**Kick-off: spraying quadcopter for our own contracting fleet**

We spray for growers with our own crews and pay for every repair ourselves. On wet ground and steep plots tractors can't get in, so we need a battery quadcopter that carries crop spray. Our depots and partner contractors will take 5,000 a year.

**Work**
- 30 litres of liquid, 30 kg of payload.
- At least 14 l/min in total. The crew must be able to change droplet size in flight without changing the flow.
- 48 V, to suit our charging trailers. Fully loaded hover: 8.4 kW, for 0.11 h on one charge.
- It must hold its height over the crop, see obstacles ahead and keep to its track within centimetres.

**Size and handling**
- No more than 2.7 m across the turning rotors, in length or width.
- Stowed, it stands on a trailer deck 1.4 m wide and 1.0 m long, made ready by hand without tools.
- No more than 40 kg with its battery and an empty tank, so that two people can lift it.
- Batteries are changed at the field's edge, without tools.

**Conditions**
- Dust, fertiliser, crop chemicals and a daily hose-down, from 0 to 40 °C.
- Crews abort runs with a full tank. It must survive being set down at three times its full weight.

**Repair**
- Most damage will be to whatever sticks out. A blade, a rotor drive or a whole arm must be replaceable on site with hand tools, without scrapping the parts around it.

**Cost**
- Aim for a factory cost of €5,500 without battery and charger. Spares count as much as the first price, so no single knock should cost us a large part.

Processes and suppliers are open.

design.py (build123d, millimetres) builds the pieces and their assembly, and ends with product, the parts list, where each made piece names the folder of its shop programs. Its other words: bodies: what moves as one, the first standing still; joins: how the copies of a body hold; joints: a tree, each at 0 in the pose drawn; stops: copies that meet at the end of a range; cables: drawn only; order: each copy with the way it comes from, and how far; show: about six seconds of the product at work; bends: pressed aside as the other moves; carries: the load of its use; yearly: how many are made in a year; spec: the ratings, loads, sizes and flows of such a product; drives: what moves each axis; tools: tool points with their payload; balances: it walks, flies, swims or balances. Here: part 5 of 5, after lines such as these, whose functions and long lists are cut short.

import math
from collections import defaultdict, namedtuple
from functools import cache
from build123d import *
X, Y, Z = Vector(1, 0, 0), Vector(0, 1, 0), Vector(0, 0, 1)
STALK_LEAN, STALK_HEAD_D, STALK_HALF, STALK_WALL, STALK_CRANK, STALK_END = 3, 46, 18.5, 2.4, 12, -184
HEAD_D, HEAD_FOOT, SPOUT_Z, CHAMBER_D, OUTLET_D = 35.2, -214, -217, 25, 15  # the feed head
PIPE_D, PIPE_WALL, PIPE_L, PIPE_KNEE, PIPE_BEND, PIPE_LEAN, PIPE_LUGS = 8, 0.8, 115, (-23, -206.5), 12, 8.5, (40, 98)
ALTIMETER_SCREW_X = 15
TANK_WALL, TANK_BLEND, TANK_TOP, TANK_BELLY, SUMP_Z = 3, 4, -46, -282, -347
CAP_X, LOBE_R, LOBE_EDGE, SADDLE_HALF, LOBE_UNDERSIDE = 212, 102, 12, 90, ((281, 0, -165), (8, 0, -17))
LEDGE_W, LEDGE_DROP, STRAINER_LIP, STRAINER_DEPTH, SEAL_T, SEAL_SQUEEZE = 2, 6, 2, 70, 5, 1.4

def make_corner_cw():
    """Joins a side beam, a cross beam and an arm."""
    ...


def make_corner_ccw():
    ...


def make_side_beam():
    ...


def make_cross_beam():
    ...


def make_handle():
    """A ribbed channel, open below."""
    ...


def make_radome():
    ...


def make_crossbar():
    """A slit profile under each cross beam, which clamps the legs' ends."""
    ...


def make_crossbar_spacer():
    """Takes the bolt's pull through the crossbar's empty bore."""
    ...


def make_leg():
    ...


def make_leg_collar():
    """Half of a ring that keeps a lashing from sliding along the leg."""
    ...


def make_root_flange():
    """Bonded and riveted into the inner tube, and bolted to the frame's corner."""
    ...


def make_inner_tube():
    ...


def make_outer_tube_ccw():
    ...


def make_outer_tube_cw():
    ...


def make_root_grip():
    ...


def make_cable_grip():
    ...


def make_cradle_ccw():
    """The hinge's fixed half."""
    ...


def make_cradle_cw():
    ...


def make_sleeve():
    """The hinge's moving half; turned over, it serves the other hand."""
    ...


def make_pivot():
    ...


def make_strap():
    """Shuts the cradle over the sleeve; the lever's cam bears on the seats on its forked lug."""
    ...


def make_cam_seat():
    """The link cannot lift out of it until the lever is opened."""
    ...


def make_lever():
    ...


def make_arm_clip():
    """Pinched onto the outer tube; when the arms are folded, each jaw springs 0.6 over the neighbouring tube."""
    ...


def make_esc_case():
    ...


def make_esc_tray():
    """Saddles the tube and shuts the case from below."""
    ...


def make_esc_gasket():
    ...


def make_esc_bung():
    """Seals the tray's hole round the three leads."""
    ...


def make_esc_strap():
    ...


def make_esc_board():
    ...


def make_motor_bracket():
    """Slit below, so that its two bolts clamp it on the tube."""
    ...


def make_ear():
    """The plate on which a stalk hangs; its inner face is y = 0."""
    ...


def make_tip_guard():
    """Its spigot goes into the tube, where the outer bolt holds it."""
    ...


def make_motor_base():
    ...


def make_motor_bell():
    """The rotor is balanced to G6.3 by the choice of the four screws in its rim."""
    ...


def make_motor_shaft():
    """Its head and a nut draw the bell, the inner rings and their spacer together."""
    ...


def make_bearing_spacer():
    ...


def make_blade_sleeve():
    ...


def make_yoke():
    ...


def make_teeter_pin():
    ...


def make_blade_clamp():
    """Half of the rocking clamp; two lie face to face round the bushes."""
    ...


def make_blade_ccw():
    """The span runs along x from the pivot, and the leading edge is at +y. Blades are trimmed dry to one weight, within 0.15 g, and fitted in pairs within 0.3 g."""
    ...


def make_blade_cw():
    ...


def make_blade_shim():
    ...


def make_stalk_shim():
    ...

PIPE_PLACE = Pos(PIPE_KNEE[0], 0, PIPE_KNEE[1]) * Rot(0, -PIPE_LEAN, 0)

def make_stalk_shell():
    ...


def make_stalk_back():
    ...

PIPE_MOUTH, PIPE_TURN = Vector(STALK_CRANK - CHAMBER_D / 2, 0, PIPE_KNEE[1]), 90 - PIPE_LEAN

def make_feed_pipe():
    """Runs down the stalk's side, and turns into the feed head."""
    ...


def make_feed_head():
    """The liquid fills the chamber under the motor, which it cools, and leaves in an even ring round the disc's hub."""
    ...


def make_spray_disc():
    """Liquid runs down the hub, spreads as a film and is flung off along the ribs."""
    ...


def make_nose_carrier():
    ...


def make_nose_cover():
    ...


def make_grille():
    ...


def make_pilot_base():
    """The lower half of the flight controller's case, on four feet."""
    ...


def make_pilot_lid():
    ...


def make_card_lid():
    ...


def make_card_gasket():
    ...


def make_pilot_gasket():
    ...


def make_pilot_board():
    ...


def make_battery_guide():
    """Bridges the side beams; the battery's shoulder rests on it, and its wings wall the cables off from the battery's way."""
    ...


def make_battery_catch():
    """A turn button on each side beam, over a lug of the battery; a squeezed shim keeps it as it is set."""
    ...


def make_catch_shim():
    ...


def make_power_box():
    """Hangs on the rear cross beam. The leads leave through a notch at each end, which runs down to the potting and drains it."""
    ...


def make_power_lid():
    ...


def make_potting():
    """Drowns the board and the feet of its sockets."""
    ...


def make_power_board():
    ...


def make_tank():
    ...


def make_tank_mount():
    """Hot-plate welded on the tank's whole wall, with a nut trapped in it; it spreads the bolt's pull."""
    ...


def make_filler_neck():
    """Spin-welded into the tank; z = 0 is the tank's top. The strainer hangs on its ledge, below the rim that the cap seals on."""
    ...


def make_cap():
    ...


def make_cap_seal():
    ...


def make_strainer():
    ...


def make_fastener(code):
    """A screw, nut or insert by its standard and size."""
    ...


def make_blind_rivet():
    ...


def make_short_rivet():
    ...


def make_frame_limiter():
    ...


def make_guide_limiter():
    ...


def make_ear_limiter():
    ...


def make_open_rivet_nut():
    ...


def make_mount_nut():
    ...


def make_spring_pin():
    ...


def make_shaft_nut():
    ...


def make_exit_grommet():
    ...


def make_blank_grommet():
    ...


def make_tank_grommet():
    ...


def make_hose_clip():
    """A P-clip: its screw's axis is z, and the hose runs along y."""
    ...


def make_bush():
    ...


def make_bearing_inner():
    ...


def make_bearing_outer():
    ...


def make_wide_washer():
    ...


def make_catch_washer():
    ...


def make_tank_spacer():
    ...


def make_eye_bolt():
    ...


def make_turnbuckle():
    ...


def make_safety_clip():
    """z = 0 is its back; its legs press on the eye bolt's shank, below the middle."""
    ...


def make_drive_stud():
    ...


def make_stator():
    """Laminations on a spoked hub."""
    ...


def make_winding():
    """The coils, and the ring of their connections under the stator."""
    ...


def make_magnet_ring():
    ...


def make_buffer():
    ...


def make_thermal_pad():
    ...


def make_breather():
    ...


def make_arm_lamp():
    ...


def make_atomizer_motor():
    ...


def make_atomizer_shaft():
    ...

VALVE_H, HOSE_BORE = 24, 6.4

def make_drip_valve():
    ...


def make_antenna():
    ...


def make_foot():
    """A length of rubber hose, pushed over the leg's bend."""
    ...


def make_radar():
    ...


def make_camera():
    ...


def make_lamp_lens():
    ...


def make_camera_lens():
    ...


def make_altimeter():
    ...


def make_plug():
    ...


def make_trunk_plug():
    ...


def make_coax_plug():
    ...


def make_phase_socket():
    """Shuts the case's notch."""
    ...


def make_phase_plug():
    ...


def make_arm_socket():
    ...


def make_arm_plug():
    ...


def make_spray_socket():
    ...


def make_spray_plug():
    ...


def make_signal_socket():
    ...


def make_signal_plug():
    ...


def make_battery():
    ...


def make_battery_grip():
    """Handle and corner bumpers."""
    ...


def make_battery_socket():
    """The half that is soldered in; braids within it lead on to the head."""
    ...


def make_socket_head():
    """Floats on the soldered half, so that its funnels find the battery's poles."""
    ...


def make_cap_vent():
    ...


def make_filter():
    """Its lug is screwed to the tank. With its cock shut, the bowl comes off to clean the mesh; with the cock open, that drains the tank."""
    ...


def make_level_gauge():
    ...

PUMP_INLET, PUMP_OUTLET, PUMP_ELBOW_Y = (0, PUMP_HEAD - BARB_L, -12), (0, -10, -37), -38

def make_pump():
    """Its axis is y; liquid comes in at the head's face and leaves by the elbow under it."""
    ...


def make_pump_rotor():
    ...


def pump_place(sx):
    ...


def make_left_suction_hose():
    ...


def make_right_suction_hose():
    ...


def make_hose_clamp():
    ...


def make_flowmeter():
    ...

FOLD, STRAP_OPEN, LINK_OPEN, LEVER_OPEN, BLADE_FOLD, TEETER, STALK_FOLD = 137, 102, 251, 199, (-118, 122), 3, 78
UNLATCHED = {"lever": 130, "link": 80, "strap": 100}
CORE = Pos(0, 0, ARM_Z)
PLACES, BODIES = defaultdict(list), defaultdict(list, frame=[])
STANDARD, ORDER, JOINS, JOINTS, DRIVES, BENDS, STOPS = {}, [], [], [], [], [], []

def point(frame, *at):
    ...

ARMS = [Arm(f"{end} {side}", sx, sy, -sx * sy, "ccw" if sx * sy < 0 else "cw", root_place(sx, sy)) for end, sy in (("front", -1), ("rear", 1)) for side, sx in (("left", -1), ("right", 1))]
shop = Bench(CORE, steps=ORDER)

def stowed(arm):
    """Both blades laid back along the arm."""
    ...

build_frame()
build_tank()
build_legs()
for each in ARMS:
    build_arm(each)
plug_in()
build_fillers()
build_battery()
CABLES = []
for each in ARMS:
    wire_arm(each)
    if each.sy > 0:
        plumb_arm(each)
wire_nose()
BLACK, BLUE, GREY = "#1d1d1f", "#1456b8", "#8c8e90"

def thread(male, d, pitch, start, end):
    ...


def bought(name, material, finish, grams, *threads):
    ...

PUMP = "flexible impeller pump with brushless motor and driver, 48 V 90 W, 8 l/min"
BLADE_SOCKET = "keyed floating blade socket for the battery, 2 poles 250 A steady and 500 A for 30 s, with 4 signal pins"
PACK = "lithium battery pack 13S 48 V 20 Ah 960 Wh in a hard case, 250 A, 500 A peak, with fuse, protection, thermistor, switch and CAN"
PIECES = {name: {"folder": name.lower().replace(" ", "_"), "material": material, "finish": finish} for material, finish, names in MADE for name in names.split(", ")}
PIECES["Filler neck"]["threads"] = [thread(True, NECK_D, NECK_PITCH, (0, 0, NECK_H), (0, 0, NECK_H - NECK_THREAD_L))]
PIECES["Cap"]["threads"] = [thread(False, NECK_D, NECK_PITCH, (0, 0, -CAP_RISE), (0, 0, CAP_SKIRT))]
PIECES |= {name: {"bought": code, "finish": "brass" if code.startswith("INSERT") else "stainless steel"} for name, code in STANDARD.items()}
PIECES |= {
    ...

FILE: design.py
    "Altimeter": bought("downward terrain radar 12 V 3 W", "PC", f"{BLACK} plastic", 70, *[thread(False, 3, 0.5, (x, 0, 0), (x, 0, -8)) for x in (-ALTIMETER_SCREW_X, ALTIMETER_SCREW_X)]),
    "Plug": bought("keyed right-angle circular plug with potted panel socket, 8 pins, IP67", "PA6", f"{BLACK} plastic", 9),
    "Trunk plug": bought("keyed right-angle circular plug with potted panel socket, 6 pins, IP67", "PA6", f"{BLACK} plastic", 9),
    "Battery": bought(PACK, "PC", f"{GREY} plastic", 6850), "Battery grip": bought(PACK, "PC", f"{BLACK} plastic", 150),
    "Battery socket": bought(BLADE_SOCKET, "PBT-GF30", f"{BLACK} plastic", 100), "Socket head": bought(BLADE_SOCKET, "PBT-GF30", f"{BLACK} plastic", 35),
    **{f"{kind} {half}": bought(f"keyed latching {half}, IP67, {poles}", "PA6", f"{BLACK} plastic", grams) for half in ("socket", "plug")
       for kind, poles, grams in (("Arm", "2 poles 120 A and 2 signal pins", 12), ("Phase", "3 poles 100 A", 9), ("Spray", "4 poles 15 A", 2.5), ("Signal", "6 poles 4 A", 2.5))},
    "Potting": bought("two-part polyurethane potting resin, 60 ml", "polyurethane resin", f"{BLACK} plastic", 66),
    "Coax plug": bought("keyed right-angle circular plug with potted panel socket, 4 coaxial contacts 50 ohm to 6 GHz, IP67", "PA6", f"{BLACK} plastic", 12),
    "Safety clip": bought("spring clip for a 5 mm rod, strip 6 x 0.4, stainless", "stainless spring steel 301", "stainless steel", 0.5) | {"flexible": True},
    "Drive stud": bought("round head grooved pin ISO 8746 2 x 4, stainless", "stainless steel", "stainless steel", 0.2),
    "Blank grommet": bought("blanking grommet for a 25 mm hole, 1.5 mm panel", "rubber EPDM", "black rubber", 4) | {"flexible": True},
    "Cap vent": bought("push-in tank vent valve, stem 8, 20 l/min", "PP", "grey plastic", 1),
    "Filter": bought("sump filter 50 mesh with shut-off cock, screw-off bowl, stem 16, lug and two hose barbs 10", "PP", f"{BLACK} plastic", 65),
    "Level gauge": bought("float level sensor 176, 12 V, with stem 16", "PP", f"{BLACK} plastic", 40),
    **{f"{side} suction hose": bought(f"braided hose EPDM 10 x 14, 105 long, {side.lower()}", "rubber EPDM", "black rubber", 10) for side in ("Left", "Right")},
    "Hose clamp": bought("one-ear hose clamp 14, stainless", "stainless steel", "stainless steel", 1.8),
    "Pump": bought(PUMP, "PP-GF30", f"{BLACK} plastic", 400), "Pump rotor": bought(PUMP, "stainless steel", "stainless steel", 90),
    "Flowmeter": bought("turbine flowmeter 0.3 to 10 l/min, 12 V, push-in 10, hose barb 8", "PP", f"{BLACK} plastic", 35)}


def each_arm(word, value):
    return {f"{arm.name} {word}": value for arm in ARMS}


def sprayers(pumps, discs):
    return {"left pump": pumps, "right pump": pumps, "rear left disc": discs, "rear right disc": discs}


def each_end(end, word, value):
    return {f"{end} {side} {word}": value for side in ("left", "right")}


STOWED = {joint: value for arm in ARMS for joint, value in stowed(arm).items()} | each_end("front", "rotor", -25) | each_end("rear", "rotor", 25)
FOLDING = [(STOWED | each_arm("lever", UNLATCHED["lever"]), 0.5), *[(each_arm(word, UNLATCHED[word]), 0.2) for word in ("link", "strap")],
           (each_end("front", "arm", FOLD), 0.55), (each_end("rear", "arm", 118), 0.55)]
SHOW = [*[{"move": move, "seconds": seconds} for move, seconds in FOLDING],
        *[{"move": dict.fromkeys(move, 0), "seconds": seconds} for move, seconds in reversed(FOLDING)],
        {"move": each_arm("rotor", 360), "seconds": 0.7, "steady": True},
        {"move": each_arm("rotor", 2160) | sprayers(1080, 2880), "seconds": 1.8, "steady": True}]


# The liquid's ways: from the tank through the filter and a hose to each pump, down each feed pipe, and through its head to the ring round the disc's hub
FLOWS = [*[{"of": "water", "bar": 0, "in": point(CORE, CAP_X, 0, TANK_TOP - STRAINER_DEPTH), "out": point(CORE * pump_place(sx), *Vector(PUMP_INLET) + Y), "bore": 7} for sx in (-1, 1)],
         *[{"of": "water", "bar": 2, "in": point(place * PIPE_PLACE, 0, 0, PIPE_L + VALVE_H - 1), "out": point(place, *PIPE_MOUTH - X), "bore": 6} for place in PLACES["Feed pipe"]],
         *[{"of": "water", "bar": 0, "in": point(place, *PIPE_MOUTH - X), "out": point(place, STALK_CRANK + OUTLET_D / 2 - 1, 0, SPOUT_Z + 0.5), "bore": 1.5} for place in PLACES["Feed pipe"]]]


# A rotor's peak thrust, a hand on a latch lever, and a knock on a stalk
LOADS = [{"on": "Motor bracket-1", "newtons": 290, "way": [0, 0, 1]}, {"joint": "front left lever", "newtons": 100}, {"on": "Stalk shell-1", "newtons": 60, "way": [0, 1, 0]}]


def copies(name, piece):
    return [piece.moved(place) for place in PLACES[name]]


if __name__ == "__main__":
    assembly = Compound(children=[
        *copies("Side beam", make_side_beam()),  # Side beam
        *copies("Corner ccw", make_corner_ccw()),  # Corner ccw
        *copies("Corner cw", make_corner_cw()),  # Corner cw
        *copies("Cross beam", make_cross_beam()),  # Cross beam
        *copies("Power box", make_power_box()),  # Power box
        *copies("Power board", make_power_board()),  # Power board
        *copies("Power lid", make_power_lid()),  # Power lid
        *copies("Nose carrier", make_nose_carrier()),  # Nose carrier
        *copies("Pilot base", make_pilot_base()),  # Pilot base
        *copies("Pilot board", make_pilot_board()),  # Pilot board
        *copies("Pilot lid", make_pilot_lid()),  # Pilot lid
        *copies("Card lid", make_card_lid()),  # Card lid
        *copies("Crossbar", make_crossbar()),  # Crossbar
        *copies("Crossbar spacer", make_crossbar_spacer()),  # Crossbar spacer
        *copies("Nose cover", make_nose_cover()),  # Nose cover
        *copies("Grille", make_grille()),  # Grille
        *copies("Radome", make_radome()),  # Radome
        *copies("Tank", make_tank()),  # Tank
        *copies("Filler neck", make_filler_neck()),  # Filler neck
        *copies("Tank spacer", make_tank_spacer()),  # Tank spacer
        *copies("Battery guide", make_battery_guide()),  # Battery guide
        *copies("Leg", make_leg()),  # Leg
        *copies("Leg collar", make_leg_collar()),  # Leg collar
        *copies("Root flange", make_root_flange()),  # Root flange
        *copies("Root grip", make_root_grip()),  # Root grip
        *copies("Inner tube", make_inner_tube()),  # Inner tube
        *copies("Cradle cw", make_cradle_cw()),  # Cradle cw
        *copies("Outer tube cw", make_outer_tube_cw()),  # Outer tube cw
        *copies("Cable grip", make_cable_grip()),  # Cable grip
        *copies("Arm clip", make_arm_clip()),  # Arm clip
        *copies("Sleeve", make_sleeve()),  # Sleeve
        *copies("Esc case", make_esc_case()),  # Esc case
        *copies("Esc board", make_esc_board()),  # Esc board
        *copies("Esc tray", make_esc_tray()),  # Esc tray
        *copies("Esc strap", make_esc_strap()),  # Esc strap
        *copies("Motor bracket", make_motor_bracket()),  # Motor bracket
        *copies("Tip guard", make_tip_guard()),  # Tip guard
        *copies("Motor base", make_motor_base()),  # Motor base
        *copies("Bearing spacer", make_bearing_spacer()),  # Bearing spacer
        *copies("Motor bell", make_motor_bell()),  # Motor bell
        *copies("Motor shaft", make_motor_shaft()),  # Motor shaft
        *copies("Yoke", make_yoke()),  # Yoke
        *copies("Ear", make_ear()),  # Ear
        *copies("Pivot", make_pivot()),  # Pivot
        *copies("Strap", make_strap()),  # Strap
        *copies("Lever", make_lever()),  # Lever
        *copies("Blade clamp", make_blade_clamp()),  # Blade clamp
        *copies("Blade sleeve", make_blade_sleeve()),  # Blade sleeve
        *copies("Blade shim", make_blade_shim()),  # Blade shim
        *copies("Blade cw", make_blade_cw()),  # Blade cw
        *copies("Teeter pin", make_teeter_pin()),  # Teeter pin
        *copies("Cradle ccw", make_cradle_ccw()),  # Cradle ccw
        *copies("Outer tube ccw", make_outer_tube_ccw()),  # Outer tube ccw
        *copies("Blade ccw", make_blade_ccw()),  # Blade ccw
        *copies("Stalk back", make_stalk_back()),  # Stalk back
        *copies("Feed pipe", make_feed_pipe()),  # Feed pipe
        *copies("Stalk shell", make_stalk_shell()),  # Stalk shell
        *copies("Spray disc", make_spray_disc()),  # Spray disc
        *copies("Stalk shim", make_stalk_shim()),  # Stalk shim
        *copies("Strainer", make_strainer()),  # Strainer
        *copies("Cap", make_cap()),  # Cap
        *copies("Cap seal", make_cap_seal()),  # Cap seal
        *copies("Battery catch", make_battery_catch()),  # Battery catch
        *copies("Catch shim", make_catch_shim()),  # Catch shim
        *copies("Handle", make_handle()),  # Handle
        *copies("Open rivet nut", make_open_rivet_nut()),  # Open rivet nut
        *copies("Battery socket", make_battery_socket()),  # Battery socket
        *copies("Altimeter", make_altimeter()),  # Altimeter
        *copies("Lamp lens", make_lamp_lens()),  # Lamp lens
        *copies("Camera lens", make_camera_lens()),  # Camera lens
        *copies("Radar", make_radar()),  # Radar
        *copies("Camera", make_camera()),  # Camera
        *copies("Plug", make_plug()),  # Plug
        *copies("Trunk plug", make_trunk_plug()),  # Trunk plug
        *copies("Antenna", make_antenna()),  # Antenna
        *copies("Tank grommet", make_tank_grommet()),  # Tank grommet
        *copies("Filter", make_filter()),  # Filter
        *copies("Level gauge", make_level_gauge()),  # Level gauge
        *copies("Left suction hose", make_left_suction_hose()),  # Left suction hose
        *copies("Hose clamp", make_hose_clamp()),  # Hose clamp
        *copies("Pump", make_pump()),  # Pump
        *copies("Pump rotor", make_pump_rotor()),  # Pump rotor
        *copies("Flowmeter", make_flowmeter()),  # Flowmeter
        *copies("Right suction hose", make_right_suction_hose()),  # Right suction hose
        *copies("Foot", make_foot()),  # Foot
        *copies("Blind rivet", make_blind_rivet()),  # Blind rivet
        *copies("Short rivet", make_short_rivet()),  # Short rivet
        *copies("Hose clip", make_hose_clip()),  # Hose clip
        *copies("Bush", make_bush()),  # Bush
        *copies("Exit grommet", make_exit_grommet()),  # Exit grommet
        *copies("Arm lamp", make_arm_lamp()),  # Arm lamp
        *copies("Thermal pad", make_thermal_pad()),  # Thermal pad
        *copies("Breather", make_breather()),  # Breather
        *copies("Bearing outer", make_bearing_outer()),  # Bearing outer
        *copies("Bearing inner", make_bearing_inner()),  # Bearing inner
        *copies("Stator", make_stator()),  # Stator
        *copies("Winding", make_winding()),  # Winding
        *copies("Magnet ring", make_magnet_ring()),  # Magnet ring
        *copies("Buffer", make_buffer()),  # Buffer
        *copies("Shaft nut", make_shaft_nut()),  # Shaft nut
        *copies("Eye bolt", make_eye_bolt()),  # Eye bolt
        *copies("Turnbuckle", make_turnbuckle()),  # Turnbuckle
        *copies("Spring pin", make_spring_pin()),  # Spring pin
        *copies("Atomizer motor", make_atomizer_motor()),  # Atomizer motor
        *copies("Atomizer shaft", make_atomizer_shaft()),  # Atomizer shaft
        *copies("Drip valve", make_drip_valve()),  # Drip valve
        *copies("Wide washer", make_wide_washer()),  # Wide washer
        *copies("Cap vent", make_cap_vent()),  # Cap vent
        *copies("Battery", make_battery()),  # Battery
        *copies("Battery grip", make_battery_grip()),  # Battery grip
        *copies("Catch washer", make_catch_washer()),  # Catch washer
        *copies("Cap screw M5x75", make_fastener("ISO4762 M5x75")),  # Cap screw M5x75
        *copies("Lock nut M5", make_fastener("ISO10511 M5")),  # Lock nut M5
        *copies("Tapping screw 2.9x13", make_fastener("TAPPING 2.9x13")),  # Tapping screw 2.9x13
        *copies("Insert M3x6", make_fastener("INSERT M3x6")),  # Insert M3x6
        *copies("Insert M3x4", make_fastener("INSERT M3x4")),  # Insert M3x4
        *copies("Button screw M3x8", make_fastener("ISO7380 M3x8")),  # Button screw M3x8
        *copies("Cap screw M4x12", make_fastener("ISO4762 M4x12")),  # Cap screw M4x12
        *copies("Cap screw M3x35", make_fastener("ISO4762 M3x35")),  # Cap screw M3x35
        *copies("Cap screw M6x75", make_fastener("ISO4762 M6x75")),  # Cap screw M6x75
        *copies("Lock nut M6", make_fastener("ISO10511 M6")),  # Lock nut M6
        *copies("Cap screw M6x130", make_fastener("ISO4762 M6x130")),  # Cap screw M6x130
        *copies("Button screw M3x6", make_fastener("ISO7380 M3x6")),  # Button screw M3x6
        *copies("Thin nut M10x1", make_fastener("ISO4035 M10x1")),  # Thin nut M10x1
        *copies("Cap screw M5x45", make_fastener("ISO4762 M5x45")),  # Cap screw M5x45
        *copies("Cap screw M5x35", make_fastener("ISO4762 M5x35")),  # Cap screw M5x35
        *copies("Cap screw M5x40", make_fastener("ISO4762 M5x40")),  # Cap screw M5x40
        *copies("Cap screw M5x16", make_fastener("ISO4762 M5x16")),  # Cap screw M5x16
        *copies("Cap screw M4x16", make_fastener("ISO4762 M4x16")),  # Cap screw M4x16
        *copies("Lock nut M4", make_fastener("ISO10511 M4")),  # Lock nut M4
        *copies("Cap screw M3x6", make_fastener("ISO4762 M3x6")),  # Cap screw M3x6
        *copies("Tapping screw 3.5x19", make_fastener("TAPPING 3.5x19")),  # Tapping screw 3.5x19
        *copies("Cap screw M5x12", make_fastener("ISO4762 M5x12")),  # Cap screw M5x12
        *copies("Button screw M4x8", make_fastener("ISO7380 M4x8")),  # Button screw M4x8
        *copies("Cap screw M5x70", make_fastener("ISO4762 M5x70")),  # Cap screw M5x70
        *copies("Button screw M5x10", make_fastener("ISO7380 M5x10")),  # Button screw M5x10
        *copies("Thin nut M5", make_fastener("ISO4035 M5")),  # Thin nut M5
        *copies("Button screw M6x35", make_fastener("ISO7380 M6x35")),  # Button screw M6x35
        *copies("Cap screw M5x60", make_fastener("ISO4762 M5x60")),  # Cap screw M5x60
        *copies("Frame limiter", make_frame_limiter()),  # Frame limiter
        *copies("Guide limiter", make_guide_limiter()),  # Guide limiter
        *copies("Ear limiter", make_ear_limiter()),  # Ear limiter
        *copies("Insert M4x8", make_fastener("INSERT M4x8")),  # Insert M4x8
        *copies("Cap screw M4x10", make_fastener("ISO4762 M4x10")),  # Cap screw M4x10
        *copies("Cam seat", make_cam_seat()),  # Cam seat
        *copies("Safety clip", make_safety_clip()),  # Safety clip
        *copies("Feed head", make_feed_head()),  # Feed head
        *copies("Tank mount", make_tank_mount()),  # Tank mount
        *copies("Mount nut", make_mount_nut()),  # Mount nut
        *copies("Cap screw M6x12", make_fastener("ISO4762 M6x12")),  # Cap screw M6x12
        *copies("Cap screw M6x80", make_fastener("ISO4762 M6x80")),  # Cap screw M6x80
        *copies("Phase socket", make_phase_socket()),  # Phase socket
        *copies("Phase plug", make_phase_plug()),  # Phase plug
        *copies("Esc bung", make_esc_bung()),  # Esc bung
        *copies("Esc gasket", make_esc_gasket()),  # Esc gasket
        *copies("Blank grommet", make_blank_grommet()),  # Blank grommet
        *copies("Coax plug", make_coax_plug()),  # Coax plug
        *copies("Card gasket", make_card_gasket()),  # Card gasket
        *copies("Pilot gasket", make_pilot_gasket()),  # Pilot gasket
        *copies("Cap screw M2x5", make_fastener("ISO4762 M2x5")),  # Cap screw M2x5
        *copies("Socket head", make_socket_head()),  # Socket head
        *copies("Potting", make_potting()),  # Potting
        *copies("Arm socket", make_arm_socket()),  # Arm socket
        *copies("Arm plug", make_arm_plug()),  # Arm plug
        *copies("Spray socket", make_spray_socket()),  # Spray socket
        *copies("Spray plug", make_spray_plug()),  # Spray plug
        *copies("Signal socket", make_signal_socket()),  # Signal socket
        *copies("Signal plug", make_signal_plug()),  # Signal plug
        *copies("Tapping screw 2.9x9.5", make_fastener("TAPPING 2.9x9.5")),  # Tapping screw 2.9x9.5
        *copies("Drive stud", make_drive_stud()),  # Drive stud
    ])

product = {
    "name": "Spraying quadcopter, 30 litres",
    "yearly": 5000,
    "pieces": PIECES,
    "bodies": BODIES,
    "joins": JOINS,
    "joints": JOINTS,
    "stops": STOPS,
    "bends": BENDS,
    "drives": DRIVES,
    "tools": [{"on": "Tank-1", "at": point(CORE, 0, 0, -190), "payload_kg": 30}],
    "balances": True,
    # 48 V rail: the 13-cell pack (250 A, 500 A peak), whose own electronic switch cuts everything, feeds the power board through the floating blade socket; 175 A in loaded hover at the 61.6 kg budget, and 194 A at the pieces' 66 kg.
    #   The pack reports its charge, current, cells and temperature over CAN, on that socket's signal pins.
    #   Rotors: each has its speed controller (six MOSFETs, sensorless, 80 A steady and 150 A peak in a phase; hover takes 66 A, and 44 A from the rail, or 71 A and 48 A at 66 kg).
    #   Three shunts limit and trip the current, a thermistor derates it, and nine polymer capacitors bear 41 A of ripple; a fuse would drop the aircraft, so there is none.
    #   A red and a black 10 AWG silicone lead and the CAN pair reach it from one sealed plug (120 A), and the motor's three leads plug into its end.
    #   Pumps (2 A each) and atomizers (8.5 A each at full flow) have their drivers built in, and a fused four-core lead each with supply and CAN; each flowmeter reports to its pump.
    # 12 V rails: two step-down converters on the power board, each with its own fuse. The main one, 3 A, of which 1.8 are used, feeds the radar with its camera and lamp,
    #   the altimeter and the level gauge, each behind a resettable fuse. The second, 0.5 A, feeds only the flight controller, which takes either through a diode.
    #   The camera's USB pair reaches the flight controller's Wi-Fi module, which sends the video; four coaxial leads reach the antennas.
    #   Each speed controller makes its own 12 V, 0.5 A, for its gate drivers and its lamp.
    # 3.3 V rails: a converter on the flight controller, 1 A, and a regulator on each speed controller, 0.3 A. There are no brakes, encoders or fans, and no stop button.
    "cables": CABLES,
    "order": ORDER,
    "show": SHOW,
    "carries": [{"on": ["Tank-1"], "newtons": 300}],
    "spec": {"grams": 31600, "volts": 48, "watts": 8400, "run_hours": 0.11, "flows": FLOWS, "loads": LOADS},
}
